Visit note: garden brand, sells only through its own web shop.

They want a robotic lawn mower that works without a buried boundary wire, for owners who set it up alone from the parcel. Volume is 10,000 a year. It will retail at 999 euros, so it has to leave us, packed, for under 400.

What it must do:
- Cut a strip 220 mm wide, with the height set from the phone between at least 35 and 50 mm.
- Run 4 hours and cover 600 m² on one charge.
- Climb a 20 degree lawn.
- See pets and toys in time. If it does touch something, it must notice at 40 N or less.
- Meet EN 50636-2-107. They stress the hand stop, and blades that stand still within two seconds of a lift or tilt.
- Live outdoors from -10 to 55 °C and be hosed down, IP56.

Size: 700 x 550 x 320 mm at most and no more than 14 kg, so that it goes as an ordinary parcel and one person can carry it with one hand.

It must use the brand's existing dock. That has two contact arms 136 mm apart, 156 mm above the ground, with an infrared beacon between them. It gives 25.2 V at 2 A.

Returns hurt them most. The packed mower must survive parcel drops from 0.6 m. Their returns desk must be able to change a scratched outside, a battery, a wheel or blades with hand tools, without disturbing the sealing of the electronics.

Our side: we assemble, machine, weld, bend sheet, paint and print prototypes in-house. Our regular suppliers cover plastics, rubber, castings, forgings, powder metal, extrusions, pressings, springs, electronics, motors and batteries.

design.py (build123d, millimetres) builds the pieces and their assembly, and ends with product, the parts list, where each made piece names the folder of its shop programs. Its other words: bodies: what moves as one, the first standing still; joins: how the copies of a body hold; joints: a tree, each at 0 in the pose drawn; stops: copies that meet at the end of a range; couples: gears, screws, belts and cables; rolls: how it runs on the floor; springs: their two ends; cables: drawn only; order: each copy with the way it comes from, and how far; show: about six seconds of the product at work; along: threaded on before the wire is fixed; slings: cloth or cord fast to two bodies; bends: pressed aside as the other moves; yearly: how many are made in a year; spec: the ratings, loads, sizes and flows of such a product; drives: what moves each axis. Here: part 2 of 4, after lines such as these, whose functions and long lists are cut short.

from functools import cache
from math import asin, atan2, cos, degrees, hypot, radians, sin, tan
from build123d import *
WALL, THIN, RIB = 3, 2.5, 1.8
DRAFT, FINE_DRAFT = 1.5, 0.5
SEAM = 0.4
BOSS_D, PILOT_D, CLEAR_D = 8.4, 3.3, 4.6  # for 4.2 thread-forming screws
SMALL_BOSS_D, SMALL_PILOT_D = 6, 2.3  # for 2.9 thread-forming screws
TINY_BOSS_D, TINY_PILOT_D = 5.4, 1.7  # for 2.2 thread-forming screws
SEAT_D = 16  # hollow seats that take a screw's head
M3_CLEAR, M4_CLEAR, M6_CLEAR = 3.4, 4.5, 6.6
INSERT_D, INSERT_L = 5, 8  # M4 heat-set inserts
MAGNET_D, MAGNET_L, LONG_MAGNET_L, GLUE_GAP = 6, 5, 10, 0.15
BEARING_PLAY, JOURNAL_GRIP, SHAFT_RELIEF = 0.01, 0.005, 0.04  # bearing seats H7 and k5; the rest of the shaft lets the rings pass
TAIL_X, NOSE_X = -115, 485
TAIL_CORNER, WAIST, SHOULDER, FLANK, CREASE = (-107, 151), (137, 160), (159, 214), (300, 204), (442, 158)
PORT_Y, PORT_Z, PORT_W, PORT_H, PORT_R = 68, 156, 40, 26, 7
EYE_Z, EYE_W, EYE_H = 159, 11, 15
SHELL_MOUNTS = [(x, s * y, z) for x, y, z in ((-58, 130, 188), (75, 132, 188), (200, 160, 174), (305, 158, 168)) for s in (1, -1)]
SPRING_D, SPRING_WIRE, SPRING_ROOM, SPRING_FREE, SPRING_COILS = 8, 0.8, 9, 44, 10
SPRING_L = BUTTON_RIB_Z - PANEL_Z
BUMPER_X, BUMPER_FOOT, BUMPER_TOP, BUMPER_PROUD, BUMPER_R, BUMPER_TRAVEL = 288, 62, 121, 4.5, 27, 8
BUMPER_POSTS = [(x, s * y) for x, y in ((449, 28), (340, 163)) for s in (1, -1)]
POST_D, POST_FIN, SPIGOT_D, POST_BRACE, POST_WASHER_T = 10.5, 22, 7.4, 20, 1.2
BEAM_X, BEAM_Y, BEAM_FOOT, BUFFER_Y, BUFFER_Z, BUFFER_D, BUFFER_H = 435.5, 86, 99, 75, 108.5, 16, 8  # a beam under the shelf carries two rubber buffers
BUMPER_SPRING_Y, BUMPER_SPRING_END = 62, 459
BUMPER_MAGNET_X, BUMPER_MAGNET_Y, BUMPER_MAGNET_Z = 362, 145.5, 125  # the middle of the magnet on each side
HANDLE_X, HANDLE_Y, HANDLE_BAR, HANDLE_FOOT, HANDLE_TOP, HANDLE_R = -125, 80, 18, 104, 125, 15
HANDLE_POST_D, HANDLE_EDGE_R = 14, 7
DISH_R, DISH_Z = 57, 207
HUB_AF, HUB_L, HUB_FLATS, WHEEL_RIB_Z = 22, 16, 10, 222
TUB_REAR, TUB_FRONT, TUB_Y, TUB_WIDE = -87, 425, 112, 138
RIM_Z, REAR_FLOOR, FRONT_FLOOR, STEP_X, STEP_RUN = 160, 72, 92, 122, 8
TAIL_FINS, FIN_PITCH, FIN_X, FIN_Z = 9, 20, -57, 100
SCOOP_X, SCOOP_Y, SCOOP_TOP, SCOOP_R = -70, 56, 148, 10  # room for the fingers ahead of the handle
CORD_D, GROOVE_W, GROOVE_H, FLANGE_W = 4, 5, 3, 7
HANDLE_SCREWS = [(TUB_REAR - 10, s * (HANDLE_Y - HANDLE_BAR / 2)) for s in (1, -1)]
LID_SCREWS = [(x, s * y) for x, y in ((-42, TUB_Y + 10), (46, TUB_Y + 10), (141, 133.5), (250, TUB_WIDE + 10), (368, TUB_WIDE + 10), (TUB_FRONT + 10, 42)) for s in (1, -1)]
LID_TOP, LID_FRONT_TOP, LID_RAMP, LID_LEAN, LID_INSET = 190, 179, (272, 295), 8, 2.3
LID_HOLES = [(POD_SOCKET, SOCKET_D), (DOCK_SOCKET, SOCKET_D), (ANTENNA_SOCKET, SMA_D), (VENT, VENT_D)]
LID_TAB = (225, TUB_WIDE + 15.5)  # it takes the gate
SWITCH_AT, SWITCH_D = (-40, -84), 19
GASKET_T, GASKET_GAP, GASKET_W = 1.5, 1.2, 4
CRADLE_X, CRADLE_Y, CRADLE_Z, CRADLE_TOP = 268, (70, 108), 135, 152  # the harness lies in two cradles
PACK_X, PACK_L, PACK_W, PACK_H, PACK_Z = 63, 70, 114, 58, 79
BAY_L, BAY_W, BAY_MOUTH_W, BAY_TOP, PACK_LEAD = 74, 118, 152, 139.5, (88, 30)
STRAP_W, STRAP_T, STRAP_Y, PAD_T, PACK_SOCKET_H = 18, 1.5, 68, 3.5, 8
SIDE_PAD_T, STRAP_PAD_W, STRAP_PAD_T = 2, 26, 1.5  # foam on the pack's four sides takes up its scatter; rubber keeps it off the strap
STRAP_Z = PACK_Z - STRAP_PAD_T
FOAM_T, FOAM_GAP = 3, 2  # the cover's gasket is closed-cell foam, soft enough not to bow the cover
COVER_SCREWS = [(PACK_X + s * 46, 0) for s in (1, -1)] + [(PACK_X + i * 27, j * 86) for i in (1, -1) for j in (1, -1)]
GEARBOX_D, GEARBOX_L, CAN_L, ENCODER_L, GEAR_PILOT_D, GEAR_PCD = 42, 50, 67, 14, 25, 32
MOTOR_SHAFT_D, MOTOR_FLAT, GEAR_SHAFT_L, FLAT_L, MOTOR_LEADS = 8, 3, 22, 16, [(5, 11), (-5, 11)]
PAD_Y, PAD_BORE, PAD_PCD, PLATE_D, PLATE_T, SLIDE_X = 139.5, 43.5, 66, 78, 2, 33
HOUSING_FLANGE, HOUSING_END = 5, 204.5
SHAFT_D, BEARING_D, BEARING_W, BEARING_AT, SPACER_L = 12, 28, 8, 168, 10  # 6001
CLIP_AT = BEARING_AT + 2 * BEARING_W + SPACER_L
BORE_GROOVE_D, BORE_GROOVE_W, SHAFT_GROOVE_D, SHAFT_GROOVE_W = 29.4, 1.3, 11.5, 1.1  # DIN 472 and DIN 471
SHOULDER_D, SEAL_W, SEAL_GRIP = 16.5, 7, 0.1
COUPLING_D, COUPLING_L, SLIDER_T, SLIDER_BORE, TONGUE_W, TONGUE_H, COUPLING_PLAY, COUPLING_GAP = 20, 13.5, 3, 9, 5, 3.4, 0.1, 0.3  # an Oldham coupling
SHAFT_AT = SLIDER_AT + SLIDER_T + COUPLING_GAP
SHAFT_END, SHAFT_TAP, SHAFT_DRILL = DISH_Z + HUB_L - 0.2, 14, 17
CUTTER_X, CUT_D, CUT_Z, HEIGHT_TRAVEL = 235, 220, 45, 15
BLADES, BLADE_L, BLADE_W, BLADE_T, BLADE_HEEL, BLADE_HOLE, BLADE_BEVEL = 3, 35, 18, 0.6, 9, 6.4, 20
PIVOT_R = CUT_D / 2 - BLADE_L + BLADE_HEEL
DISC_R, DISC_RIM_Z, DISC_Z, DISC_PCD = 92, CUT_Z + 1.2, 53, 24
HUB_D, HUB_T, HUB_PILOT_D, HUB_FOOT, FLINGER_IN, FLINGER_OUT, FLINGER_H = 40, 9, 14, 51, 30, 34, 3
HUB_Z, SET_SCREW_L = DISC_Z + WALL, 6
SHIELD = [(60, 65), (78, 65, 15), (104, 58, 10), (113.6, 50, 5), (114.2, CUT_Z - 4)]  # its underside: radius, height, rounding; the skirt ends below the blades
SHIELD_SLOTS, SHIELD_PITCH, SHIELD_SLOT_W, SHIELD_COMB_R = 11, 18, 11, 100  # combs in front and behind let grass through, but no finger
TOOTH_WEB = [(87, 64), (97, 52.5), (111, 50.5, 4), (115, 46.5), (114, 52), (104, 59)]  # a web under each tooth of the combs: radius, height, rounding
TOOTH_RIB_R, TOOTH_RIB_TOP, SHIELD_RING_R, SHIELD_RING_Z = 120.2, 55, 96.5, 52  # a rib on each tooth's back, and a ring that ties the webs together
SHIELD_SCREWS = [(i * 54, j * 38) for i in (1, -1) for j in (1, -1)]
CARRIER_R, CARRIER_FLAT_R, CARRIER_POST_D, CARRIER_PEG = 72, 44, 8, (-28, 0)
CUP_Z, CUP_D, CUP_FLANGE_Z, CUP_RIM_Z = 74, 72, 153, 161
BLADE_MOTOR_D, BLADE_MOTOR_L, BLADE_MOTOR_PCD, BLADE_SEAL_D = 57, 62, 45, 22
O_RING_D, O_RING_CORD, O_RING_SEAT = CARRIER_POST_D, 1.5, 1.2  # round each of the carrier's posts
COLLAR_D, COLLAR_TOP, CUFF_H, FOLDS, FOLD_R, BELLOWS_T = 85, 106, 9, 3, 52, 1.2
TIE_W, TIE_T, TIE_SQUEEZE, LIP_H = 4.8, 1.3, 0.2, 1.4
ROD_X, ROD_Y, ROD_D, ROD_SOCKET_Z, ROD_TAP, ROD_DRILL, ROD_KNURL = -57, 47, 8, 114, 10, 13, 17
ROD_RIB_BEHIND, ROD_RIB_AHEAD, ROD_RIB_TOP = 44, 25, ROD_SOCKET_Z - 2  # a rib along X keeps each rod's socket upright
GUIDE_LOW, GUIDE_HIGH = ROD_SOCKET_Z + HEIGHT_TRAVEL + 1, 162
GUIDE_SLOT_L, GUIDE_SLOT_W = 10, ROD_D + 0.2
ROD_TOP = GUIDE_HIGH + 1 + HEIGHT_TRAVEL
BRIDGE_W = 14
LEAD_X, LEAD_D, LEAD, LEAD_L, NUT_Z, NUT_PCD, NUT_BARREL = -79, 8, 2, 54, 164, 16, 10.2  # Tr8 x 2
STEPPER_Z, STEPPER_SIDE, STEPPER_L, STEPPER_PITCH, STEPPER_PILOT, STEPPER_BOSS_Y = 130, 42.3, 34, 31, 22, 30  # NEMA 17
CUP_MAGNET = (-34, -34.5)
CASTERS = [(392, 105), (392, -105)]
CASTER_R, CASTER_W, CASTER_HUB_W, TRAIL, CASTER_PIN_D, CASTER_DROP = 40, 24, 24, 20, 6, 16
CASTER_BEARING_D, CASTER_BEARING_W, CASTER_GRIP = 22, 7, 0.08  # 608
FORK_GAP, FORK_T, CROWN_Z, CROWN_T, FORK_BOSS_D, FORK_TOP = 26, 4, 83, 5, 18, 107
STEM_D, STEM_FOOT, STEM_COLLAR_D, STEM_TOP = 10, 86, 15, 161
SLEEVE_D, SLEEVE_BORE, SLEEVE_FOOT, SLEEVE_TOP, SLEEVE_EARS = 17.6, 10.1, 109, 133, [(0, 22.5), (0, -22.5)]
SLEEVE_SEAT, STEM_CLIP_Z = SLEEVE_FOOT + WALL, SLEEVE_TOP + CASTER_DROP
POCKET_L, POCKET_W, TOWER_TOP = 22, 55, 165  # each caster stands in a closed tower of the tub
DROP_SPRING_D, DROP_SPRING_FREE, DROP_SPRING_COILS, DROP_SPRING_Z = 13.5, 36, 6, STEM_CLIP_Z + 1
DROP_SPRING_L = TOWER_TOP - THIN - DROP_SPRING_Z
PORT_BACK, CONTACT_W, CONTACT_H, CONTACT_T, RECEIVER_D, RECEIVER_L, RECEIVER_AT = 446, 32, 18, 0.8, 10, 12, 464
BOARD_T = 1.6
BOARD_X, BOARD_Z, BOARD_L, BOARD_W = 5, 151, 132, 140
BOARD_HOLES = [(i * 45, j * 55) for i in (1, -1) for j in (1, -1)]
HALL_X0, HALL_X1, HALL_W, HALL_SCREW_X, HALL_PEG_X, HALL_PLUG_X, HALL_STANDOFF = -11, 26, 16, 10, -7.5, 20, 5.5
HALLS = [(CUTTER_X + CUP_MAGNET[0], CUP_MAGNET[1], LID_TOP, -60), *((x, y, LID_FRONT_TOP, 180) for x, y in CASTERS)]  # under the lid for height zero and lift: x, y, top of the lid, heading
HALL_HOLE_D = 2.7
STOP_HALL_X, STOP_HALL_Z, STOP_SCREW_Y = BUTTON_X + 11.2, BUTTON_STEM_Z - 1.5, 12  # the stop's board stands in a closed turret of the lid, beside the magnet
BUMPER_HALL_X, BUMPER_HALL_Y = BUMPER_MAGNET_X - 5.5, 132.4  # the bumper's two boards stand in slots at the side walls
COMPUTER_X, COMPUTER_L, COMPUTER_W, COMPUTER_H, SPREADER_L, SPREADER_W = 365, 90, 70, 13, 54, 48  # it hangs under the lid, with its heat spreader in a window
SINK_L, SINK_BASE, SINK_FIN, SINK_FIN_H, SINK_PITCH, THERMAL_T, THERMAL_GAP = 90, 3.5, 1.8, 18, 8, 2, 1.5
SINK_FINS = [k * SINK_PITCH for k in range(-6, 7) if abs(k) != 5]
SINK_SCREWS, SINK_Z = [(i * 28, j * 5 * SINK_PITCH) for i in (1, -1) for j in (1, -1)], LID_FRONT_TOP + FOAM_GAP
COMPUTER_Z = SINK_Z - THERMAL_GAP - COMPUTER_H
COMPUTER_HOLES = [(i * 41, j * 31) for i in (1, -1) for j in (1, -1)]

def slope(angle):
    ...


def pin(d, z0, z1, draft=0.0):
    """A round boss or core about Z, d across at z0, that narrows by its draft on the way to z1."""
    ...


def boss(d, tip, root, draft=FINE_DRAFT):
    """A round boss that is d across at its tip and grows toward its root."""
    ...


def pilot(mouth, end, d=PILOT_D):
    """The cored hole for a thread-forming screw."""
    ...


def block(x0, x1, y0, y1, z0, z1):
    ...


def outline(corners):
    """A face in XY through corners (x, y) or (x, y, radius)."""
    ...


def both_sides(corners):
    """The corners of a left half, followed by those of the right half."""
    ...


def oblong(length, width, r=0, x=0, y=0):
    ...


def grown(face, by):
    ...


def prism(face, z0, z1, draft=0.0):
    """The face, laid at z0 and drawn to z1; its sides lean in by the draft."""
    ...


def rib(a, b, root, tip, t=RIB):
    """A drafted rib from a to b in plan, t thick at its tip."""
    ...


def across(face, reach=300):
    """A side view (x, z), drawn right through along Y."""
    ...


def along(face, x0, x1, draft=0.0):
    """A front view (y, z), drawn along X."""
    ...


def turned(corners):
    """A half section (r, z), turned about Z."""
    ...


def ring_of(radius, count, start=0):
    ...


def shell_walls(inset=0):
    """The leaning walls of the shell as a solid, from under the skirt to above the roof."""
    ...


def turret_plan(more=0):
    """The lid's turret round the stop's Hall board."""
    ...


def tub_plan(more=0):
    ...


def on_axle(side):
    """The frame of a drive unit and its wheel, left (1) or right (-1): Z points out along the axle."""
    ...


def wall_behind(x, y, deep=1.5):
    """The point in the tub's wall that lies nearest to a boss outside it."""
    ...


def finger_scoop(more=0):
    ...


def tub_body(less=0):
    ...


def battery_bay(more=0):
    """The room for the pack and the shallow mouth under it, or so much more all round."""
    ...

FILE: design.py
def caster_pocket(more=0):
    """The room for a sleeve's flange under its tower, or so much more all round."""
    return prism(oblong(POCKET_L + 2 * more, POCKET_W + 2 * more, 10 + more), SLEEVE_SEAT + more, FRONT_FLOOR, -DRAFT)


def under_hollows():
    """What the tub's underside reaches up into: the bay, and the towers of the board, the stepper and the casters."""
    hollows = [battery_bay()] + [Pos(BOARD_X + x, y) * boss(8, BOARD_Z - 13, REAR_FLOOR, 1) for x, y in BOARD_HOLES if x < 0]
    tower = caster_pocket() + pin(SLEEVE_D + 0.2, SLEEVE_SEAT, TOWER_TOP - THIN, FINE_DRAFT) + [Pos(*p) * pilot(SLEEVE_SEAT, SLEEVE_SEAT + 11.5) for p in SLEEVE_EARS]
    hollows += [Pos(*p) * tower for p in CASTERS]
    hollows += [Pos(CUTTER_X + LEAD_X, s * STEPPER_BOSS_Y) * boss(8, STEPPER_Z - 14 - WALL, FRONT_FLOOR, 1) for s in (1, -1)]
    hollows += [Pos(*p) * pin(INSERT_D, REAR_FLOOR, REAR_FLOOR + INSERT_L + 1.5) for p in COVER_SCREWS]
    return hollows + [Pos(PACK_X, s * STRAP_Y) * pilot(STRAP_Z, STRAP_Z + 12.5) for s in (1, -1)]


def mount_hollows():
    return [Pos(x, y) * boss(SEAT_D - 2 * THIN, z - WALL, RIM_Z - WALL, 3) for x, y, z in SHELL_MOUNTS]


def motor_seat_holes(side):
    """The bore for a gearmotor and its four screw holes, which a slide forms."""
    wall = TUB_Y - WALL - 3
    return [on_axle(side) * boss(PAD_BORE - 0.6, wall, PAD_Y)] + [on_axle(side) * Pos(*p) * pilot(PAD_Y, TUB_Y + 1) for p in ring_of(PAD_PCD / 2, 4, 45)]


def motor_seat():
    root = TUB_Y - WALL
    with BuildPart() as seat:
        add(boss(PAD_BORE + 7, PAD_Y - GASKET_GAP, root))
        with PolarLocations(0, 4, 45):
            add([Pos(PAD_PCD / 2, 0) * boss(BOSS_D, PAD_Y, root), rib((PAD_BORE / 2 + 2, 0), (PAD_PCD / 2 - 3, 0), root, PAD_Y - 3, 3)])
    return seat.part


def bumper_post(at):
    root = wall_behind(*at)
    with BuildPart() as post:  # its spigot runs in a slot of the bumper
        add([rib(root, at, RIM_Z, RIM_Z - WALL, POST_D - 1), rib(root, at, RIM_Z - 1, RIM_Z - 26)])
        with Locations(at):
            add([boss(POST_D, BUMPER_TOP, RIM_Z), rib((0, -POST_FIN / 2), (0, POST_FIN / 2), RIM_Z, BUMPER_TOP), pin(SPIGOT_D, BUMPER_TOP - WALL - 0.4, BUMPER_TOP)])
    return post.part


def shell_mount(x, y, z):
    root, half = wall_behind(x, y), SEAT_D / 2 + 2.5
    with BuildPart() as mount:  # an ear with two gussets and a hollow seat
        add(prism(oblong(2 * half, abs(y - root[1]), 0, x, (y + root[1]) / 2), RIM_Z, RIM_Z - WALL))
        add([Pos(x, y) * pin(2 * half, RIM_Z - WALL, RIM_Z), Pos(x, y) * boss(SEAT_D, z, RIM_Z, 3)])
        add([Pos(s * (half - 1.5), 0) * rib((x, root[1]), (x, y + (2 if y > 0 else -2)), RIM_Z - 1, RIM_Z - 16) for s in (1, -1)])
    return mount.part


def hall_slot(side):
    """Two grooved ribs on the side wall, into which one of the bumper's Hall boards slides."""
    foot, top, middle = BUMPER_MAGNET_Z - HALL_W / 2, BUMPER_MAGNET_Z + HALL_W / 2, side * (BUMPER_HALL_Y - BOARD_T / 2)
    rear, front = BUMPER_HALL_X - HALL_X1, BUMPER_HALL_X - HALL_X0
    with BuildPart() as slot:
        add([rib((x, middle - side * 2.8), (x, side * TUB_WIDE), FRONT_FLOOR, top, 3) for x in (rear - 0.4, front + 0.4)])
        add(prism(oblong(front - rear + 0.3, BOARD_T + 0.3, 0, (rear + front) / 2, middle), foot, top, -FINE_DRAFT), mode=Mode.SUBTRACT)
    return slot.part


def harness_cradle(side):
    near, far = (side * y for y in CRADLE_Y)
    notch = outline([(near - side, CRADLE_TOP + 1), (near, CRADLE_Z, 5), (far, CRADLE_Z, 5), (far + side, CRADLE_TOP + 1)])
    return rib((CRADLE_X, near - 6 * side), (CRADLE_X, side * TUB_WIDE), FRONT_FLOOR, CRADLE_TOP, 1.4) - along(notch, CRADLE_X - 5, CRADLE_X + 5)


def make_tub():
    floor, front_floor, flange_z = REAR_FLOOR + WALL, FRONT_FLOOR + WALL, RIM_Z - GROOVE_H - THIN
    with BuildPart() as inside:  # all that stands on the floor
        add(battery_bay(WALL))
        with Locations(*COVER_SCREWS):
            add(boss(10, REAR_FLOOR + INSERT_L + 4, REAR_FLOOR))
        with Locations((PACK_X, STRAP_Y), (PACK_X, -STRAP_Y)):
            add(boss(BOSS_D, STRAP_Z + 14.5, STRAP_Z))
        for x, y in BOARD_HOLES:
            root = BAY_TOP + WALL if x > 0 else BOARD_Z - 10
            add(Pos(BOARD_X + x, y) * (boss(SMALL_BOSS_D, BOARD_Z, root - 1) - pilot(BOARD_Z, BOARD_Z - 9, SMALL_PILOT_D)))
            if x < 0:
                add(Pos(BOARD_X + x, y) * boss(13, root, REAR_FLOOR, 1))
        with Locations((CUTTER_X, 0)):
            add(boss(COLLAR_D, COLLAR_TOP, FRONT_FLOOR))
            with Locations((ROD_X, ROD_Y), (ROD_X, -ROD_Y)):
                socket = boss(ROD_D + 6, ROD_SOCKET_Z, FRONT_FLOOR) + rib((-ROD_RIB_BEHIND, 0), (ROD_RIB_AHEAD, 0), FRONT_FLOOR, ROD_RIB_TOP)
                add(socket - pin(ROD_D - 0.06, front_floor, ROD_SOCKET_Z) - boss(ROD_D - 0.06, ROD_SOCKET_Z - 0.8, ROD_SOCKET_Z, 30))
            with Locations((LEAD_X, STEPPER_BOSS_Y), (LEAD_X, -STEPPER_BOSS_Y)):
                add([boss(13, STEPPER_Z - 14, FRONT_FLOOR, 1), boss(BOSS_D, STEPPER_Z, STEPPER_Z - 14) - pilot(STEPPER_Z, STEPPER_Z - 14)])
        with Locations(*CASTERS):
            add([caster_pocket(WALL), rib((-40, 0), (40, 0), FRONT_FLOOR, SLEEVE_SEAT)])
            with Locations(*SLEEVE_EARS):
                add(boss(BOSS_D, SLEEVE_SEAT + 14, SLEEVE_SEAT))
        add([part(side) for part in (hall_slot, harness_cradle) for side in (1, -1)])
        for side in (1, -1):  # floor ribs
            add(rib((CUTTER_X, side * (FOLD_R + 3)), (CUTTER_X, side * TUB_WIDE), FRONT_FLOOR, front_floor + 8))
            add(rib((STEP_X + STEP_RUN + 4, side * 70), (TUB_FRONT, side * 70), FRONT_FLOOR, front_floor + 8))
            add(rib((CUTTER_X + ROD_X, side * (ROD_Y + 6)), (CUTTER_X + ROD_X, side * TUB_WIDE), FRONT_FLOOR, front_floor + 12))
    with BuildPart() as tub:
        add(tub_body())
        add(prism(tub_plan(FLANGE_W), RIM_Z, flange_z, DRAFT))
        with GridLocations(0, FIN_PITCH, 1, TAIL_FINS):
            add(rib((SCOOP_X - 1, 0), (FIN_X + 4, 0), FIN_Z, REAR_FLOOR + 0.2, 2.4))
        add(finger_scoop(), mode=Mode.SUBTRACT)
        add([on_axle(side) * motor_seat() for side in (1, -1)])
        for side in (1, -1):  # draft under the flange, for the slides
            inner, outer = side * (TUB_Y - 1), side * (TUB_Y + FLANGE_W - 0.5)
            add(along(outline([(inner, flange_z + 1), (inner, flange_z - 0.6), (outer, flange_z), (outer, flange_z + 1)]), -SLIDE_X - 1, SLIDE_X + 1))
        holder = ((-5.7, BUMPER_TOP + 1), (0, BUMPER_TOP + SPRING_ROOM + 0.2), (5.7, BUMPER_TOP + 1))  # three ribs hold each bumper spring
        add([rib((TUB_FRONT - 2, s * BUMPER_SPRING_Y + y), (TUB_FRONT + FLANGE_W - 0.5, s * BUMPER_SPRING_Y + y), flange_z + 1, foot) for s in (1, -1) for y, foot in holder])
        add([Pos(*p) * boss(BOSS_D, RIM_Z - 12, RIM_Z) + rib(wall_behind(*p), p, flange_z + 1, RIM_Z - 11) for p in LID_SCREWS])
        add([Pos(*p) * boss(HANDLE_POST_D, HANDLE_TOP, RIM_Z) + rib(wall_behind(*p, 2), p, flange_z + 1, HANDLE_TOP, 3) for p in HANDLE_SCREWS])
        add([bumper_post(p) for p in BUMPER_POSTS] + [shell_mount(*m) for m in SHELL_MOUNTS])
        add([rib(wall_behind(x + POST_BRACE, y), (x, y), RIM_Z, RIM_Z - 26) for x, y in BUMPER_POSTS[2:]])  # braces of the rear posts
        add(tub_body(WALL) - inside.part, mode=Mode.SUBTRACT)
        with Locations(*CASTERS):
            add(boss(SLEEVE_D + 2 * THIN, TOWER_TOP, SLEEVE_SEAT))
        add(prism(tub_plan(GROOVE_W), RIM_Z, RIM_Z - GROOVE_H) - prism(tub_plan(), RIM_Z, RIM_Z - GROOVE_H), mode=Mode.SUBTRACT)
        add(under_hollows() + mount_hollows() + motor_seat_holes(1) + motor_seat_holes(-1), mode=Mode.SUBTRACT)
        holes = [Pos(*p) * pilot(RIM_Z, RIM_Z - 12) for p in LID_SCREWS]
        holes += [Pos(*p) * (pilot(RIM_Z, RIM_Z - 20) + pilot(foot, RIM_Z - 20)) for points, foot in ((HANDLE_SCREWS, HANDLE_TOP), (BUMPER_POSTS, BUMPER_TOP - 4)) for p in points]
        holes += [Pos(x, y) * pin(CLEAR_D, z - WALL, z) for x, y, z in SHELL_MOUNTS]
        holes += [Pos(CUTTER_X, 0) * pin(COLLAR_D - 2 * THIN, FRONT_FLOOR, COLLAR_TOP, 1), Pos(*SWITCH_AT) * pin(SWITCH_D + 0.3, REAR_FLOOR, floor), Pos(*PACK_LEAD) * pin(16, BAY_TOP, BAY_TOP + WALL)]
        add(holes, mode=Mode.SUBTRACT)
    return tub.part


@cache
def lid_body(less=0):
    side = [(TUB_REAR, RIM_Z - 5), (TUB_REAR, LID_TOP - less), (LID_RAMP[0] - 0.4 * less, LID_TOP - less, 8), (LID_RAMP[1] - 0.4 * less, LID_FRONT_TOP - less, 8), (TUB_FRONT, LID_FRONT_TOP - less), (TUB_FRONT, RIM_Z - 5)]
    with BuildPart() as body:
        add(prism(tub_plan(-LID_INSET - less), RIM_Z, LID_TOP + 5, LID_LEAN))
        add(across(outline(side)), mode=Mode.INTERSECT)
    return body.part


def hall_place(x, y, top, heading):
    """A Hall board hangs under the lid with its parts downward."""
    return Pos(x, y, top - WALL - HALL_STANDOFF) * Rot(0, 0, heading) * Rot(180, 0, 0)


def hall_places():
    """Under the lid: height zero, left and right lift, and stop, which stands upright with its parts to the rear. In the tub: the bumper's left and right board."""
    stop = Plane((STOP_HALL_X + BOARD_T, 0, STOP_HALL_Z), x_dir=(0, 0, -1), z_dir=(-1, 0, 0))
    bumper = [Plane((BUMPER_HALL_X, s * BUMPER_HALL_Y, BUMPER_MAGNET_Z), x_dir=(-1, 0, 0), z_dir=(0, -s, 0)) for s in (1, -1)]
    return [hall_place(*h) for h in HALLS] + [plane.location for plane in (stop, *bumper)]


def spreader_window(more=0):
    return oblong(SPREADER_L + 4 + 2 * more, SPREADER_W + 4 + 2 * more, 3 + more)


def make_lid():
    ceiling, front_ceiling, middle = LID_TOP - WALL, LID_FRONT_TOP - WALL, STOP_HALL_X + BOARD_T / 2
    stop_foot, stop_top = STOP_HALL_Z - HALL_X1 - 0.2, STOP_HALL_Z - HALL_X0 + 0.1
    with BuildPart() as lid:
        add(lid_body())
        add(prism(tub_plan(FLANGE_W), RIM_Z, RIM_Z + WALL, DRAFT))
        add(prism(oblong(12, 20, 1.5, LID_TAB[0], LID_TAB[1] - 10), RIM_Z, RIM_Z + WALL, DRAFT))
        with Locations(*LID_SCREWS, *HANDLE_SCREWS):
            add(pin(11, RIM_Z, RIM_Z + WALL, DRAFT))
            add(pin(CLEAR_D + 0.4, RIM_Z, RIM_Z + WALL), mode=Mode.SUBTRACT)
        add(prism(tub_plan(-WALL - SEAM), RIM_Z, RIM_Z - 3, 5))  # the lip that finds the tub's wall
        add([lid_body(WALL), prism(tub_plan(-LID_INSET - WALL), RIM_Z, RIM_Z - 3)], mode=Mode.SUBTRACT)
        for x in (20, 115):
            add(rib((x, -TUB_Y), (x, TUB_Y), LID_TOP - 1, ceiling - 6) & lid_body(1))
        for hall in HALLS:
            with Locations(hall_place(*hall)):
                add(Pos(HALL_SCREW_X, 0) * (boss(TINY_BOSS_D, 0, -HALL_STANDOFF) - pin(TINY_PILOT_D, -HALL_STANDOFF, 0)))
                add(Pos(HALL_PEG_X, 0) * (boss(4, 0, -HALL_STANDOFF) + pin(2.2, 0, BOARD_T + 0.4)))
        # The stop's Hall board slides up two grooves into the turret, and a screw's washer keeps it there
        add([prism(turret_plan(0.2), ceiling, stop_top + 2, FINE_DRAFT), *(rib((middle - 2.8, y), (middle + 2.8, y), ceiling, stop_foot, 3) for y in (HALL_W / 2 + 0.4, -HALL_W / 2 - 0.4))])
        add(Pos(middle, STOP_SCREW_Y) * boss(BOSS_D, stop_foot, ceiling))
        add([prism(oblong(BOARD_T + 0.3, HALL_W + 0.3, 0, middle), stop_top, stop_foot, -FINE_DRAFT), prism(oblong(BOARD_T + 2, HALL_W - 2.6, 0, middle - 0.85), stop_top, stop_foot, -FINE_DRAFT),
             Pos(middle, STOP_SCREW_Y) * pilot(stop_foot, ceiling)], mode=Mode.SUBTRACT)
        for side in (1, -1):  # these ribs keep the bumper's Hall boards in their slots
            add(rib((BUMPER_HALL_X - 7, side * (BUMPER_HALL_Y - 14)), (BUMPER_HALL_X - 7, side * (BUMPER_HALL_Y + 0.5)), front_ceiling + 1, BUMPER_MAGNET_Z + HALL_W / 2 + 0.5))
        with Locations((COMPUTER_X, 0)):
            add(prism(spreader_window(), front_ceiling, LID_FRONT_TOP, -3), mode=Mode.SUBTRACT)
            with Locations(*COMPUTER_HOLES):
                add(boss(SMALL_BOSS_D, COMPUTER_Z + BOARD_T, front_ceiling))
                add(pilot(COMPUTER_Z + BOARD_T, front_ceiling + 0.6, SMALL_PILOT_D), mode=Mode.SUBTRACT)
            with Locations(*SINK_SCREWS):  # blind bosses, which also limit the gasket's squeeze
                add([boss(BOSS_D, SINK_Z, LID_FRONT_TOP, 3), boss(BOSS_D, SINK_Z - 12.5, front_ceiling)])
                add(pilot(SINK_Z, SINK_Z - 10.5), mode=Mode.SUBTRACT)
        for (x, y, z), d in LID_HOLES:
            add(Pos(x, y) * pin(d + 0.25, z - WALL, z), mode=Mode.SUBTRACT)
    return lid.part


def sink_section():
    """The heat sink's extruded section: y, z and radius of each corner."""
    top, half = SINK_BASE + SINK_FIN_H, SINK_FIN / 2
    fins = [c for y in SINK_FINS for c in ((y - half, SINK_BASE, 1), (y - half, top, 0.6), (y + half, top, 0.6), (y + half, SINK_BASE, 1))]
    return [(SINK_FINS[0] - half, 0, 0.6), *fins[1:-1], (SINK_FINS[-1] + half, 0, 0.6)]


def make_heat_sink():
    with BuildPart() as sink:  # it stands in the open air between lid and shell
        add(along(outline(sink_section()), -SINK_L / 2, SINK_L / 2))
        with Locations(*SINK_SCREWS):
            add(pin(CLEAR_D + 0.4, 0, SINK_BASE), mode=Mode.SUBTRACT)
    return sink.part


def make_sink_gasket():
    with BuildPart() as gasket:
        with BuildSketch():
            add(spreader_window(GASKET_W + 2))
            add(spreader_window(1), mode=Mode.SUBTRACT)
        extrude(amount=FOAM_T)
    return gasket.part


def make_rim_seal():
    """A round cord, drawn as it comes from the mould; the lid squeezes it by a quarter. Its silicone is of 30 Shore A, soft enough not to bow the lid between the screws."""
    path = Pos(0, 0, RIM_Z - GROOVE_H + CORD_D / 2) * tub_plan(GROOVE_W / 2).outer_wire()
    with BuildPart() as seal:
        with BuildSketch(Plane(path @ 0, z_dir=path % 0)):
            Circle(CORD_D / 2)
        sweep(path=path)
    return seal.part


def make_battery_cover():
    top = REAR_FLOOR - FOAM_GAP
    with BuildPart() as cover:
        add(prism(oblong(BAY_L + 2 * GASKET_W + 4, BAY_MOUTH_W + 2 * GASKET_W + 4, 8, PACK_X), top, top - THIN, DRAFT))
        with Locations(*COVER_SCREWS):
            add([pin(12, top, top - THIN, DRAFT), pin(8.6, top, REAR_FLOOR)])  # these limit the gasket's squeeze
            add(pin(M4_CLEAR + 0.3, top - THIN, REAR_FLOOR), mode=Mode.SUBTRACT)
        lip = lambda less: oblong(BAY_L - less, BAY_MOUTH_W - less, 3, PACK_X)
        add(prism(lip(1), top, REAR_FLOOR + 2, 5) - prism(lip(5), top, REAR_FLOOR + 2, -FINE_DRAFT))
    return cover.part


def make_cover_gasket():
    with BuildPart() as gasket:
        with BuildSketch():
            RectangleRounded(BAY_L + 2 * GASKET_W, BAY_MOUTH_W + 2 * GASKET_W, 3 + GASKET_W)
            RectangleRounded(BAY_L, BAY_MOUTH_W, 3, mode=Mode.SUBTRACT)
        extrude(amount=FOAM_T)
    return gasket.part


def make_battery_pad():
    with BuildPart() as pad:
        with BuildSketch():
            RectangleRounded(30, PACK_W - 14, 4)
        extrude(amount=PAD_T)
    return pad.part


def make_battery_side_pad():
    with BuildPart() as pad:
        with BuildSketch():
            RectangleRounded(40, 16, 3)
        extrude(amount=SIDE_PAD_T)
    return pad.part


def make_strap_pad():
    with BuildPart() as pad:  # wider than the strap, so that no edge of the steel meets the pack
        with BuildSketch():
            RectangleRounded(STRAP_PAD_W, PACK_W, 3)
        extrude(amount=STRAP_PAD_T)
    return pad.part


def make_battery_strap():
    with BuildPart() as strap:
        with BuildSketch():
            RectangleRounded(STRAP_W, 2 * STRAP_Y + 13, 3)
            with GridLocations(0, 2 * STRAP_Y, 1, 2):
                Circle(CLEAR_D / 2, mode=Mode.SUBTRACT)
        extrude(amount=STRAP_T)
    return strap.part


def recess_front(less=0):
    """The charging recess follows the inside of the nose."""
    return shell_walls(WALL + 0.6 + less)


def recess_hollows():
    ports = [along(oblong(PORT_W - 1, PORT_H - 1, PORT_R - 0.5, s * PORT_Y, PORT_Z), NOSE_X, PORT_BACK + THIN, 1) for s in (1, -1)]
    return ports + [Plane.YZ * Pos(0, EYE_Z) * boss(RECEIVER_D + 0.1, RECEIVER_AT, NOSE_X)]


def make_charging_recess():
    post_x, post_y = BUMPER_POSTS[0]
    with BuildPart() as recess:
        add(along(oblong(2 * PORT_Y + PORT_W + 12, PORT_H + 9, 8, 0, PORT_Z), CREASE[0], NOSE_X) - recess_front(THIN))
        add(Plane.YZ * Pos(0, EYE_Z) * boss(RECEIVER_D + 4.5, RECEIVER_AT - 2, NOSE_X))
        for side in (1, -1):
            add(along(oblong(PORT_W + 4, PORT_H + 4, PORT_R + 2, side * PORT_Y, PORT_Z), NOSE_X, PORT_BACK, 1))
            thin, thick = ((x - post_x - 1) * slope(FINE_DRAFT) for x in (post_x - 6, NOSE_X))
            foot = outline([(post_x - 6, RIM_Z - thin), (NOSE_X, RIM_Z - thick), (NOSE_X, RIM_Z + WALL + thick), (post_x - 6, RIM_Z + WALL + thin)])
            plan = outline([(post_x - 6, side * (post_y - 8)), (NOSE_X, side * (post_y - 9)), (NOSE_X, side * (post_y + 9)), (post_x - 6, side * (post_y + 8))])
            add(across(foot) & prism(plan, RIM_Z - 1, RIM_Z + 5))
            add([Pos(post_x, side * post_y) * pin(CLEAR_D, RIM_Z - 1, RIM_Z + 5), along(oblong(CLEAR_D, 8, 0, side * post_y, RIM_Z + 2), post_x, post_x - 7, -1)], mode=Mode.SUBTRACT)
            add(Plane.YZ * Pos(side * PORT_Y, PORT_Z) * pin(M4_CLEAR, PORT_BACK, PORT_BACK + THIN), mode=Mode.SUBTRACT)
        add(recess_front(), mode=Mode.INTERSECT)
        add([*recess_hollows(), Plane.YZ * Pos(0, EYE_Z) * pin(5, RECEIVER_AT - 2, RECEIVER_AT)], mode=Mode.SUBTRACT)
    return recess.part


def make_charging_contact():
    with BuildPart() as contact:
        with BuildSketch():
            RectangleRounded(CONTACT_W, CONTACT_H, 4)
            Circle(M4_CLEAR / 2, mode=Mode.SUBTRACT)
        extrude(amount=CONTACT_T)
    return contact.part


def make_spring():
    with BuildPart() as spring:  # at its fitted length
        with BuildSketch():
            Circle(SPRING_D / 2)
            Circle(SPRING_D / 2 - SPRING_WIRE, mode=Mode.SUBTRACT)
        extrude(amount=SPRING_L)
    return spring.part


def make_main_board():
    with BuildPart() as board:
        with BuildSketch():
            Rectangle(BOARD_L, BOARD_W)
            with Locations(*BOARD_HOLES):
                Circle(1.6, mode=Mode.SUBTRACT)
        extrude(amount=BOARD_T)
    return board.part


def make_hall_board():
    with BuildPart() as board:
        with BuildSketch():
            with Locations(((HALL_X0 + HALL_X1) / 2, 0)):
                Rectangle(HALL_X1 - HALL_X0, HALL_W)
            with Locations((HALL_SCREW_X, 0), (HALL_PEG_X, 0)):
                Circle(HALL_HOLE_D / 2, mode=Mode.SUBTRACT)
        extrude(amount=BOARD_T)
    return board.part


# The drive units


def make_motor_gasket():
    with BuildPart() as gasket:
        with BuildSketch():
            Circle(PAD_BORE / 2 + GASKET_W)
            Circle(PAD_BORE / 2, mode=Mode.SUBTRACT)
        extrude(amount=GASKET_T)
    return gasket.part


def make_motor_plate():
    with BuildPart() as plate:
        with BuildSketch():
            Circle(PLATE_D / 2)
            Circle(GEAR_PILOT_D / 2 + 0.08, mode=Mode.SUBTRACT)
            with PolarLocations(GEAR_PCD / 2, 4):
                Circle(M4_CLEAR / 2, mode=Mode.SUBTRACT)
            with PolarLocations(PAD_PCD / 2, 4, 45):
                Circle(CLEAR_D / 2 + 0.2, mode=Mode.SUBTRACT)
        extrude(amount=PLATE_T)
    return plate.part


def housing_section():
    """The bearing housing's half section, from the mouth of its bore round the outside to the shoulder."""
    face = PAD_Y + PLATE_T
    top, rim, recess = face + HOUSING_FLANGE, PLATE_D / 2, PAD_BORE / 2 + GASKET_W + 0.6  # a gasket in the recess seals it to the plate
    return [(17.5, HOUSING_END), (18.7, BEARING_AT - 2, 3), (25.4, top + 5, 3), (25.7, top, 0.8), (rim + 2.4, top), (rim + 2.7, face - 1.5), (rim + 0.2, face - 1.5), (rim + 0.1, face),
            (recess + 0.1, face), (recess, face + GASKET_GAP), (22.3, face + GASKET_GAP), (22, top + 3.5, 2), (14.5, BEARING_AT - 3.5, 1), (11.7, BEARING_AT - 3.5), (11.5, BEARING_AT)]


def make_bearing_housing():
    r, groove = (BEARING_D + BEARING_PLAY) / 2, BORE_GROOVE_D / 2
    bore = [(r, BEARING_AT), (r, CLIP_AT), (groove, CLIP_AT), (groove, CLIP_AT + BORE_GROOVE_W), (r, CLIP_AT + BORE_GROOVE_W), (r, HOUSING_END - 1), (r + 0.5, HOUSING_END)]
    with BuildPart() as housing:
        add(turned(housing_section() + bore))
        with PolarLocations(PAD_PCD / 2, 4, 45):
            add(boss(CLEAR_D + 0.2, PAD_Y + PLATE_T + HOUSING_FLANGE, PAD_Y, 2), mode=Mode.SUBTRACT)
    return housing.part


def tongue_strip(angle, play=0):
    """The strip across the coupling that a tongue or its slot takes."""
    return Rot(0, 0, angle) * oblong(2 * COUPLING_D, TONGUE_W + play)


def coupling_bore():
    with BuildSketch() as bore:
        Circle(MOTOR_SHAFT_D / 2 + 0.03)
        split(bisect_by=Plane.YZ.offset(MOTOR_FLAT + 0.03), keep=Keep.BOTTOM)
    return bore.face()


def make_coupling_hub():
    with BuildPart() as hub:  # it slides onto the gearmotor's flatted shaft
        with BuildSketch():
            Circle(COUPLING_D / 2)
            add(coupling_bore(), mode=Mode.SUBTRACT)
        extrude(amount=COUPLING_L)
        add(prism(tongue_strip(90, COUPLING_PLAY), COUPLING_L - TONGUE_H, COUPLING_L), mode=Mode.SUBTRACT)
    return hub.part


def make_coupling_slider():
    with BuildPart() as slider:  # its two crossed tongues float in the hub and the wheel shaft
        add([pin(COUPLING_D, 0, SLIDER_T), prism(tongue_strip(90), -TONGUE_H, 0), prism(tongue_strip(0), SLIDER_T, SLIDER_T + TONGUE_H)])
        add(washer(SLIDER_BORE, COUPLING_D, SLIDER_T + 2 * TONGUE_H).moved(Pos(0, 0, -TONGUE_H)), mode=Mode.INTERSECT)
    return slider.part

def shaft_rounds():
    """The wheel shaft's ground diameters, each from and to: seat, relief, seat, and the track of the seal."""
    seat, slim = SHAFT_D + JOURNAL_GRIP, SHAFT_D - SHAFT_RELIEF
    return [(seat, BEARING_AT, BEARING_AT + BEARING_W), (slim, BEARING_AT + BEARING_W, CLIP_AT - BEARING_W), (seat, CLIP_AT - BEARING_W, CLIP_AT), (slim, CLIP_AT + SHAFT_GROOVE_W, SHAFT_END - 1.5)]


def make_wheel_shaft():
    head, shoulder, groove = COUPLING_D / 2, SHOULDER_D / 2, SHAFT_GROOVE_D / 2
    *seats, track = [[(d / 2, a), (d / 2, b)] for d, a, b in shaft_rounds()]
    with BuildPart() as shaft:
        add(turned([(0, SHAFT_AT), (head - 0.4, SHAFT_AT), (head, SHAFT_AT + 0.4), (head, BEARING_AT - 1), (shoulder, BEARING_AT - 1), (shoulder, BEARING_AT), *(c for seat in seats for c in seat),
                    (groove, CLIP_AT), (groove, CLIP_AT + SHAFT_GROOVE_W), *track, (SHAFT_D / 2 - 0.7, SHAFT_END), (0, SHAFT_END)]))
        add([pin(6, SHAFT_END - SHAFT_TAP, SHAFT_END), pin(5, SHAFT_END - SHAFT_DRILL, SHAFT_END)], mode=Mode.SUBTRACT)  # M6
        add([block(-head, head, side * HUB_FLATS / 2, side * head, DISH_Z, SHAFT_END) for side in (1, -1)], mode=Mode.SUBTRACT)
        add(prism(tongue_strip(0, COUPLING_PLAY), SHAFT_AT, SHAFT_AT + TONGUE_H), mode=Mode.SUBTRACT)
    return shaft.part


def hub_bore():
    with BuildSketch() as bore:
        Circle(SHAFT_D / 2 + 0.05)
        Rectangle(2 * SHAFT_D, HUB_FLATS + 0.1, mode=Mode.INTERSECT)
    return bore.face()


def hub_outline():
    return outline([(*p, 1.5) for p in ring_of(HUB_AF / 2 / cos(radians(30)), 6)])


def make_wheel_hub():
    with BuildPart() as hub:
        with BuildSketch():
            add(hub_outline())
            add(hub_bore(), mode=Mode.SUBTRACT)
        extrude(amount=HUB_L)
    return hub.part


# The cutter


def cup_flange(less=0):
    return grown(outline(both_sides([(43, 43, 42), (ROD_X + 30, 43, 10), (ROD_X + 8, ROD_Y + 12, 10), (ROD_X - 12, ROD_Y + 12, 10), (LEAD_X - 15, 12, 10)])), -less)


def make_motor_cup():
    floor, deck, guide, seat = CUP_Z + WALL, CUP_FLANGE_Z + WALL, ROD_D + 7.5, ROD_D + 2 + GLUE_GAP
    slot = SlotOverall(GUIDE_SLOT_L, GUIDE_SLOT_W, rotation=90).face()
    with BuildPart() as cup:
        add([boss(CUP_D, CUP_Z, CUP_FLANGE_Z, 1), boss(BLADE_SEAL_D + 5.5, CUP_Z - 7.5, CUP_Z)])
        add(prism(cup_flange(), CUP_FLANGE_Z, CUP_RIM_Z, 1))
        add(prism(cup_flange(THIN), CUP_RIM_Z, deck, 1), mode=Mode.SUBTRACT)
        with Locations((ROD_X, ROD_Y), (ROD_X, -ROD_Y)):
            add([boss(guide, GUIDE_LOW, CUP_FLANGE_Z), boss(guide, GUIDE_HIGH, CUP_FLANGE_Z)])
        with Locations((ROD_X, -ROD_Y)):  # the right rod only keeps the cup from swinging: it runs in a slot
            add([prism(slot, GUIDE_HIGH - 7, end, -FINE_DRAFT) for end in (GUIDE_LOW, GUIDE_HIGH)], mode=Mode.SUBTRACT)
        with Locations((ROD_X, ROD_Y)):  # the left rod guides, with a bush at each end
            add([pin(seat, GUIDE_LOW, GUIDE_LOW + 7), pin(seat, GUIDE_HIGH - 7, GUIDE_HIGH), pin(ROD_D + 0.8, GUIDE_HIGH - 7, GUIDE_LOW + 7, -FINE_DRAFT)], mode=Mode.SUBTRACT)
        with Locations((LEAD_X, 0)):  # the nut's seat
            add(boss(NUT_BARREL + 5, NUT_Z, deck))
            with PolarLocations(NUT_PCD / 2, 4):
                add(boss(SMALL_BOSS_D, NUT_Z, deck))
                add(pilot(NUT_Z, deck, SMALL_PILOT_D), mode=Mode.SUBTRACT)
            add(boss(NUT_BARREL + 0.4, NUT_Z, CUP_FLANGE_Z), mode=Mode.SUBTRACT)
        add(rib((LEAD_X + NUT_PCD / 2 + 2, 0), (-CUP_D / 2, 0), deck, CUP_RIM_Z))
        with Locations(CUP_MAGNET):
            add(boss(MAGNET_D + 4, CUP_RIM_Z, deck) - pin(MAGNET_D + GLUE_GAP, CUP_RIM_Z - MAGNET_L, CUP_RIM_Z))
        add([boss(CUP_D - 2 * WALL, floor, CUP_RIM_Z, 1), pin(BLADE_SEAL_D, CUP_Z - 6, floor), pin(MOTOR_SHAFT_D + 5, CUP_Z - 7.5, floor)], mode=Mode.SUBTRACT)
        with PolarLocations(BLADE_MOTOR_PCD / 2, 4, 45):
            add([pin(CARRIER_POST_D + 0.6, CUP_Z, floor), pin(O_RING_D + 2 * O_RING_CORD + 0.6, floor - O_RING_SEAT, floor)], mode=Mode.SUBTRACT)
        with Locations(CARRIER_PEG):  # it clocks the carrier, and so the shield's combs
            add(boss(3, CUP_Z - THIN, CUP_Z, 3))
    return cup.part


def bellows_line():
    """The inside of the bellows' half section, from the lower cuff to the upper one."""
    low, high = COLLAR_D / 2, CUP_D / 2 + (CUP_FLANGE_Z - CUFF_H - CUP_Z) * slope(1)
    start, pitch = COLLAR_TOP + 1, (CUP_FLANGE_Z - CUFF_H - COLLAR_TOP - 2) / FOLDS / 2
    folds = [(FOLD_R - BELLOWS_T if k % 2 else low - 1, start + k * pitch, 1.5) for k in range(1, 2 * FOLDS)]
    return [(low, COLLAR_TOP - CUFF_H), (low, start, 2), *folds, (high, start + 2 * FOLDS * pitch, 2), (high, CUP_FLANGE_Z)]


def bellows_cuffs():
    """Where the two cable ties lie: radius and lower edge."""
    return [(r + BELLOWS_T, z + LIP_H + 0.1) for r, z in (bellows_line()[0], (bellows_line()[-1][0], CUP_FLANGE_Z - TIE_W - 2 * LIP_H - 0.8))]


def bellows_room():
    line = bellows_line()
    return outline([(0, line[0][1]), *line, (0, line[-1][1])])


def make_bellows():
    low, high = COLLAR_TOP - CUFF_H, CUP_FLANGE_Z
    with BuildPart() as bellows:
        with BuildSketch(Plane.XZ):
            add(grown(bellows_room(), BELLOWS_T))
            add(oblong(2 * FOLD_R, high - low, 0, FOLD_R + 1, (low + high) / 2), mode=Mode.INTERSECT)
            add(bellows_room(), mode=Mode.SUBTRACT)
        revolve(axis=Axis.Z)
        for r, z in bellows_cuffs():  # two lips keep each cable tie
            add([pin(2 * (r + BELLOWS_T), z + a, z + a + LIP_H) - pin(2 * r - BELLOWS_T, z + a, z + a + LIP_H) for a in (-LIP_H - 0.1, TIE_W + 0.1)])
    return bellows.part


def make_guide_rod():
    r, foot = ROD_D / 2, FRONT_FLOOR + WALL
    with BuildPart() as rod:  # its foot is knurled
        add(turned([(0, foot), (r - 0.5, foot), (r, foot + 0.5), (r, ROD_TOP - 0.5), (r - 0.5, ROD_TOP), (0, ROD_TOP)]))
        add([pin(4, ROD_TOP - ROD_TAP, ROD_TOP), pin(3.3, ROD_TOP - ROD_DRILL, ROD_TOP)], mode=Mode.SUBTRACT)  # M4
    return rod.part


def make_rod_bridge():
    with BuildPart() as bridge:
        with BuildSketch():
            RectangleRounded(BRIDGE_W, 2 * ROD_Y + BRIDGE_W, 4)
            with GridLocations(0, 2 * ROD_Y, 1, 2):
                Circle(M4_CLEAR / 2, mode=Mode.SUBTRACT)
        extrude(amount=PLATE_T)
    return bridge.part


def make_stepper_plate():
    with BuildPart() as plate:
        with BuildSketch():
            RectangleRounded(STEPPER_SIDE - 0.3, 2 * STEPPER_BOSS_Y + 13, 4)
            Circle(STEPPER_PILOT / 2 + 0.1, mode=Mode.SUBTRACT)
            with GridLocations(STEPPER_PITCH, STEPPER_PITCH, 2, 2):
                Circle(M3_CLEAR / 2, mode=Mode.SUBTRACT)
            with GridLocations(0, 2 * STEPPER_BOSS_Y, 1, 2):
                Circle(CLEAR_D / 2 + 0.2, mode=Mode.SUBTRACT)
        extrude(amount=PLATE_T)
    return plate.part


def carrier_casting():
    """The motor carrier as it is cast. Its posts reach through the cup's floor, so that the motor's screws clamp only metal, and its heat flows out into the disc's draught."""
    hole, low, flat = BLADE_SEAL_D / 2 + 3.2, SHIELD[0][1] + WALL, CUP_Z - WALL
    with BuildPart() as carrier:
        add(turned([(hole + 0.3, flat), (CARRIER_FLAT_R, flat, 9), (CARRIER_FLAT_R + 10, low, 12), (CARRIER_R, low), (CARRIER_R - 0.2, low + WALL), (CARRIER_FLAT_R + 10.4, low + WALL, 9),
                    (CARRIER_FLAT_R + 0.4, CUP_Z, 12), (hole, CUP_Z)]))
        with PolarLocations(BLADE_MOTOR_PCD / 2, 4, 45):
            add(boss(CARRIER_POST_D, CUP_Z + WALL, CUP_Z, 3))
            add(boss(M4_CLEAR - 0.2, CUP_Z + WALL, flat, 3), mode=Mode.SUBTRACT)
        with Locations(*SHIELD_SCREWS):
            add(boss(8.4, CUP_Z, low + WALL, 5))
            add(boss(2.6, CUP_Z, low, 3), mode=Mode.SUBTRACT)
        with Locations(CARRIER_PEG):
            add(boss(4, CUP_Z, flat, 5), mode=Mode.SUBTRACT)
    return carrier.part


def make_motor_carrier():
    with BuildPart() as carrier:
        add(carrier_casting())
        with Locations(*SHIELD_SCREWS):  # M4
            add(pin(4, SHIELD[0][1], CUP_Z), mode=Mode.SUBTRACT)
    return carrier.part


def make_blade_shield():
    (hole, flat), shoulder, slant, knee, (rim_r, rim_z) = SHIELD
    top = [(rim_r + WALL, rim_z), (knee[0] + 2.9, knee[1] + 1.5, 8), (slant[0] + 1.4, slant[1] + 2.7, 13), (shoulder[0] + 0.4, flat + WALL, 18), (hole - 0.1, flat + WALL)]
    slot = prism(oblong(3 * rim_r, SHIELD_SLOT_W + 0.2), flat, rim_z, 1)
    keep = boss(2 * SHIELD_COMB_R, flat, rim_z, 3)
    teeth = [(k - SHIELD_SLOTS / 2) * SHIELD_PITCH for k in range(1, SHIELD_SLOTS)]
    back = turned([(rim_r + 1, rim_z), (TOOTH_RIB_R, rim_z), (TOOTH_RIB_R - 0.3, TOOTH_RIB_TOP, 4), (knee[0] - WALL, TOOTH_RIB_TOP), (knee[0] + 1, knee[1])])
    ring_root = slant[1] + WALL
    ring = [(SHIELD_RING_R - 0.2, ring_root), (SHIELD_RING_R, SHIELD_RING_Z), (SHIELD_RING_R + THIN, SHIELD_RING_Z), (SHIELD_RING_R + THIN + 0.2, ring_root)]
    with BuildPart() as shield:
        add(turned(SHIELD + top))
        add([Pos(0, (k - SHIELD_SLOTS // 2) * SHIELD_PITCH) * slot - keep for k in range(SHIELD_SLOTS)], mode=Mode.SUBTRACT)
        for section, root, tip in ((back, rim_z, flat), (turned(TOOTH_WEB), flat, rim_z)):
            add([rib((-CUT_D, y), (CUT_D, y), root, tip, WALL) & section for y in teeth])
        add(turned(ring))
        with Locations(*SHIELD_SCREWS):
            add(pin(M4_CLEAR + 0.5, flat, flat + WALL), mode=Mode.SUBTRACT)
    return shield.part


def make_disc_hub():
    r, top, bore = HUB_D / 2, HUB_Z + HUB_T, MOTOR_SHAFT_D / 2 + 0.01
    with BuildPart() as hub:
        add(turned([(bore, HUB_FOOT), (HUB_PILOT_D / 2 - 0.5, HUB_FOOT), (HUB_PILOT_D / 2, HUB_FOOT + 0.5), (HUB_PILOT_D / 2, HUB_Z), (r, HUB_Z), (r, top), (FLINGER_OUT / 2, top + FLINGER_H),
                    (FLINGER_IN / 2, top + FLINGER_H), (FLINGER_IN / 2, top), (bore + 0.4, top), (bore, top - 0.4)]))
        with PolarLocations(DISC_PCD / 2, 3, 60):  # M4
            add(pin(4, HUB_Z, top), mode=Mode.SUBTRACT)
        add(Plane.YZ * Pos(0, HUB_Z + HUB_T / 2) * pin(5, 0, r), mode=Mode.SUBTRACT)  # M5
    return hub.part


def make_blade_disc():
    hole, low, flat_r, rim_r = HUB_PILOT_D / 2 + 0.1, DISC_RIM_Z, 28, 58
    with BuildPart() as disc:
        add(turned([(hole, DISC_Z), (flat_r, DISC_Z, 15), (rim_r, low, 18), (DISC_R, low), (DISC_R - 0.08, low + WALL), (rim_r + 0.4, low + WALL, 15), (flat_r + 0.4, HUB_Z, 18), (hole, HUB_Z)]))
        with PolarLocations(PIVOT_R, BLADES):
            add(boss(10, low + INSERT_L + 3, low + 1, 1))
            add(pin(INSERT_D, low, low + INSERT_L + 1), mode=Mode.SUBTRACT)
        with PolarLocations(DISC_PCD / 2, 3, 60):
            add(pin(M4_CLEAR, DISC_Z, HUB_Z), mode=Mode.SUBTRACT)
    return disc.part


def make_blade():
    back = BLADE_T / slope(BLADE_BEVEL)
    with BuildPart() as blade:  # both long edges are bevelled
        add(along(outline([(-BLADE_W / 2, 0), (BLADE_W / 2, 0), (BLADE_W / 2 - back, BLADE_T), (back - BLADE_W / 2, BLADE_T)]), -BLADE_HEEL, BLADE_L - BLADE_HEEL))
        add(pin(BLADE_HOLE, 0, BLADE_T), mode=Mode.SUBTRACT)
    return blade.part


# The casters


def caster_axle():
    return Plane((-TRAIL, 0, CASTER_R), x_dir=(1, 0, 0), z_dir=(0, 1, 0)).location


def make_caster_fork():
    top, inner, foot = CROWN_Z + CROWN_T, FORK_GAP / 2, CASTER_R - 9
    side = outline([(-TRAIL - 11, top), (-TRAIL - 9, foot, 8), (-TRAIL + 5, foot, 8), (12, CROWN_Z - 8, 10), (12.5, top)])
    front = outline([(-inner - FORK_T - 0.4, top), (-inner - FORK_T + 0.1, foot), (-inner - 0.3, foot), (0.2 - inner, CROWN_Z, 2), (inner - 0.2, CROWN_Z, 2), (inner + 0.3, foot), (inner + FORK_T - 0.1, foot), (inner + FORK_T + 0.4, top)])
    with BuildPart() as fork:  # moulded round the stem
        add(across(side))
        add(along(front, -50, 50), mode=Mode.INTERSECT)
        add(boss(FORK_BOSS_D, FORK_TOP, top, 1))
        add([make_caster_stem(), caster_axle() * pin(CASTER_PIN_D + 0.1, -30, 30)], mode=Mode.SUBTRACT)
    return fork.part


def make_caster_wheel():
    seat, hub, half = (CASTER_BEARING_D - CASTER_GRIP) / 2, CASTER_HUB_W / 2, CASTER_W / 2
    side = [(seat - 1.1, hub - CASTER_BEARING_W), (seat, hub - CASTER_BEARING_W), (seat, hub - 0.5), (seat + 0.5, hub), (seat + THIN, hub), (seat + THIN + 0.3, 1.5, 1),
            (CASTER_R - 3.6, 1.5, 1), (CASTER_R - 3.3, half), (CASTER_R - 0.6, half, 2)]
    with BuildPart() as wheel:  # it runs on two sealed ball bearings
        add(turned([(seat - 1.2, 0), *side, (CASTER_R, 0), *((c[0], -c[1], *c[2:]) for c in reversed(side))]))
        with PolarLocations(0, 6):
            add([rib((seat + 1.5, 0), (CASTER_R - 2.5, 0), 0, s * (half - 3)) for s in (1, -1)])
    return wheel.part


def make_caster_stem():
    r, spigot, collar, groove = STEM_D / 2 - 0.03, STEM_D / 2, STEM_COLLAR_D / 2, 4
    with BuildPart() as stem:  # its spigot is knurled
        add(turned([(0, STEM_FOOT), (spigot - 0.5, STEM_FOOT), (spigot, STEM_FOOT + 0.5), (spigot, FORK_TOP), (collar, FORK_TOP), (collar, SLEEVE_FOOT), (r, SLEEVE_FOOT), (r, STEM_CLIP_Z), (groove, STEM_CLIP_Z),
                    (groove, STEM_CLIP_Z + 1.05), (r, STEM_CLIP_Z + 1.05), (r, STEM_TOP - 1), (r - 0.5, STEM_TOP), (0, STEM_TOP)]))
        add(pin(MAGNET_D + GLUE_GAP, STEM_TOP - LONG_MAGNET_L, STEM_TOP), mode=Mode.SUBTRACT)
    return stem.part


def sleeve_moulding():
    with BuildPart() as sleeve:
        add([prism(oblong(POCKET_L - 1, POCKET_W - 1, 10), SLEEVE_FOOT, SLEEVE_SEAT, DRAFT), pin(SLEEVE_D, SLEEVE_SEAT, SLEEVE_TOP, FINE_DRAFT)])
        chamfer(sleeve.edges().group_by(Axis.Z)[-1], 0.5)
        add([boss(SLEEVE_BORE - 0.7, SLEEVE_TOP, SLEEVE_FOOT), pin(SLEEVE_BORE + 1.2, SLEEVE_FOOT, SLEEVE_FOOT + 1, 45)], mode=Mode.SUBTRACT)
        with Locations(*SLEEVE_EARS):
            add(pin(CLEAR_D + 0.4, SLEEVE_FOOT, SLEEVE_SEAT), mode=Mode.SUBTRACT)
    return sleeve.part


def make_caster_sleeve():
    """The stem turns and drops in its reamed bore; on the ground the stem's collar shuts the bore's mouth."""
    with BuildPart() as sleeve:
        add(sleeve_moulding())
        add(pin(SLEEVE_BORE, SLEEVE_FOOT, SLEEVE_TOP), mode=Mode.SUBTRACT)
    return sleeve.part


def make_caster_spring():
    with BuildPart() as spring:  # it drives the stem down when the mower is lifted; at its fitted length
        with BuildSketch():
            Circle(DROP_SPRING_D / 2)
            Circle(DROP_SPRING_D / 2 - SPRING_WIRE, mode=Mode.SUBTRACT)
        extrude(amount=DROP_SPRING_L)
    return spring.part


# Bought parts, to their catalogue sizes


def hexagon(across_flats):
    return outline(ring_of(across_flats / 2 / cos(radians(30)), 6))


def washer(bore, d, t):
    return pin(d, 0, t) - pin(bore, 0, t)


def nut(d, across_flats, t):
    return prism(hexagon(across_flats), 0, t) - pin(d, 0, t)


def screw(d, length, head_d, head_h, crown_d, band, socket=0, point=False):
    """The head stands on z = 0. It has a hexagon socket, or else a cross recess."""
    tip = [(0.095 * d, -length), (d / 2, 0.8 * d - length)] if point else [(0.39 * d, -length), (d / 2, 0.12 * d - length)]
    deep = 0.45 * head_h
    with BuildPart() as part:
        add(turned([(0, -length), *tip, (d / 2, 0), (head_d / 2, 0), (head_d / 2, band), (crown_d / 2, head_h), (0, head_h)]))
        slots = [hexagon(socket)] if socket else [oblong(0.85 * d, 0.2 * d), oblong(0.2 * d, 0.85 * d)]
        add([prism(s, deep, head_h) for s in slots], mode=Mode.SUBTRACT)
    return part.part


def tapping_screw(d, length):
    return screw(d, length, 1.9 * d, 0.83 * d, 1.25 * d, 0.48 * d, point=True)


def button_screw(d, length):
    return screw(d, length, 1.9 * d, 0.55 * d, 1.1 * d, 0.17 * d, socket={3: 2, 4: 2.5}[d])


def cap_screw(d, length):
    return screw(d, length, 1.5 * d + 1, d, 1.4 * d + 0.6, 0.9 * d, socket=d - 1)


def pan_screw(d, length):
    head_d, head_h = {2: (4, 1.6), 3: (5.6, 2.4)}[d]
    return screw(d, length, head_d, head_h, 0.6 * head_d, 0.5 * head_h)


def make_set_screw():
    with BuildPart() as part:
        add(turned([(0, -SET_SCREW_L), (1.9, -SET_SCREW_L), (2.5, 0.6 - SET_SCREW_L), (2.5, 0), (0, 0)]))
        add(prism(hexagon(2.5), -2, 0), mode=Mode.SUBTRACT)
    return part.part


def make_blade_screw():
    """Its shoulder seats on the insert and leaves the blade free to swing."""
    shoulder = DISC_RIM_Z - CUT_Z
    with BuildPart() as part:
        add(turned([(0, -shoulder - 7), (1.6, -shoulder - 7), (2, -shoulder - 6.5), (2, -shoulder), (3, -shoulder), (3, 0), (5.5, 0), (5.5, 0.8), (3, 2.4), (0, 2.4)]))
        add(prism(hexagon(2.5), 0.4, 2.4), mode=Mode.SUBTRACT)
    return part.part


def make_insert():
    return pin(INSERT_D, -INSERT_L, 0) - pin(4, -INSERT_L, 0)


def disc_magnet(length):
    return turned([(0, 0), (MAGNET_D / 2 - 0.2, 0), (MAGNET_D / 2, 0.2), (MAGNET_D / 2, length - 0.2), (MAGNET_D / 2 - 0.2, length), (0, length)])


def make_buffer():
    return turned([(0, 0), (BUFFER_D / 2, 0), (BUFFER_D / 2 - 1.8, -BUFFER_H, 2.4), (0, -BUFFER_H)])


def flanged_bush(bore, length, flange):
    r = bore / 2
    return turned([(r, 1 - length), (r + 0.6, 1 - length), (r + 1, 1.7 - length), (r + 1, 0), (flange / 2, 0), (flange / 2, 1), (r + 0.3, 1), (r, 0.7)])


def lip_seal(bore, d):
    """The air side lies on z = 0. Its rubber is drawn into the shaft and the bore that it presses on."""
    r, out = bore / 2 - SEAL_GRIP, d / 2 + SEAL_GRIP
    return turned([(r, 0.3), (r + 1.5, 0), (out - 0.3, 0), (out, 0.7), (out, SEAL_W - 0.7), (out - 0.3, SEAL_W), (out - 1.6, SEAL_W), (out - 1.8, 2), (r + 2.3, 2), (r + 2.6, 6.4), (r + 1.5, 6.6), (r, 5), (r + 1.4, 1.8), (r, 0.8)])


def circlip(bore, d, t, gap):
    return washer(bore, d, t) - block(0, d, -gap / 2, gap / 2, 0, t)


def make_gearbox():
    with BuildPart() as box:
        add([pin(GEARBOX_D, -GEARBOX_L, 0), pin(GEAR_PILOT_D, 0, 2.5)])
        with PolarLocations(GEAR_PCD / 2, 4):
            add(pin(4, -8, 0), mode=Mode.SUBTRACT)
        add(pin(MOTOR_SHAFT_D + 0.2, -8, 2.5), mode=Mode.SUBTRACT)
    return box.part


def make_gearmotor_can():
    end = -GEARBOX_L - CAN_L
    with BuildPart() as can:
        add(pin(GEARBOX_D - 0.2, end, -GEARBOX_L))
        fillet(can.edges().group_by(Axis.Z)[0], 1.2)
        add(pin(GEARBOX_D - 4, end - ENCODER_L, end))
        with Locations(*MOTOR_LEADS):  # grommets of the flying leads, which plug into the main board
            add(pin(5, end - ENCODER_L - 1, end))
    return can.part


def flatted_shaft(length):
    with BuildPart() as shaft:
        add(pin(MOTOR_SHAFT_D, -8, length))
        chamfer(shaft.edges().group_by(Axis.Z)[-1], 0.4)
        add(block(MOTOR_FLAT, MOTOR_SHAFT_D, -MOTOR_SHAFT_D, MOTOR_SHAFT_D, length - FLAT_L, length), mode=Mode.SUBTRACT)
    return shaft.part
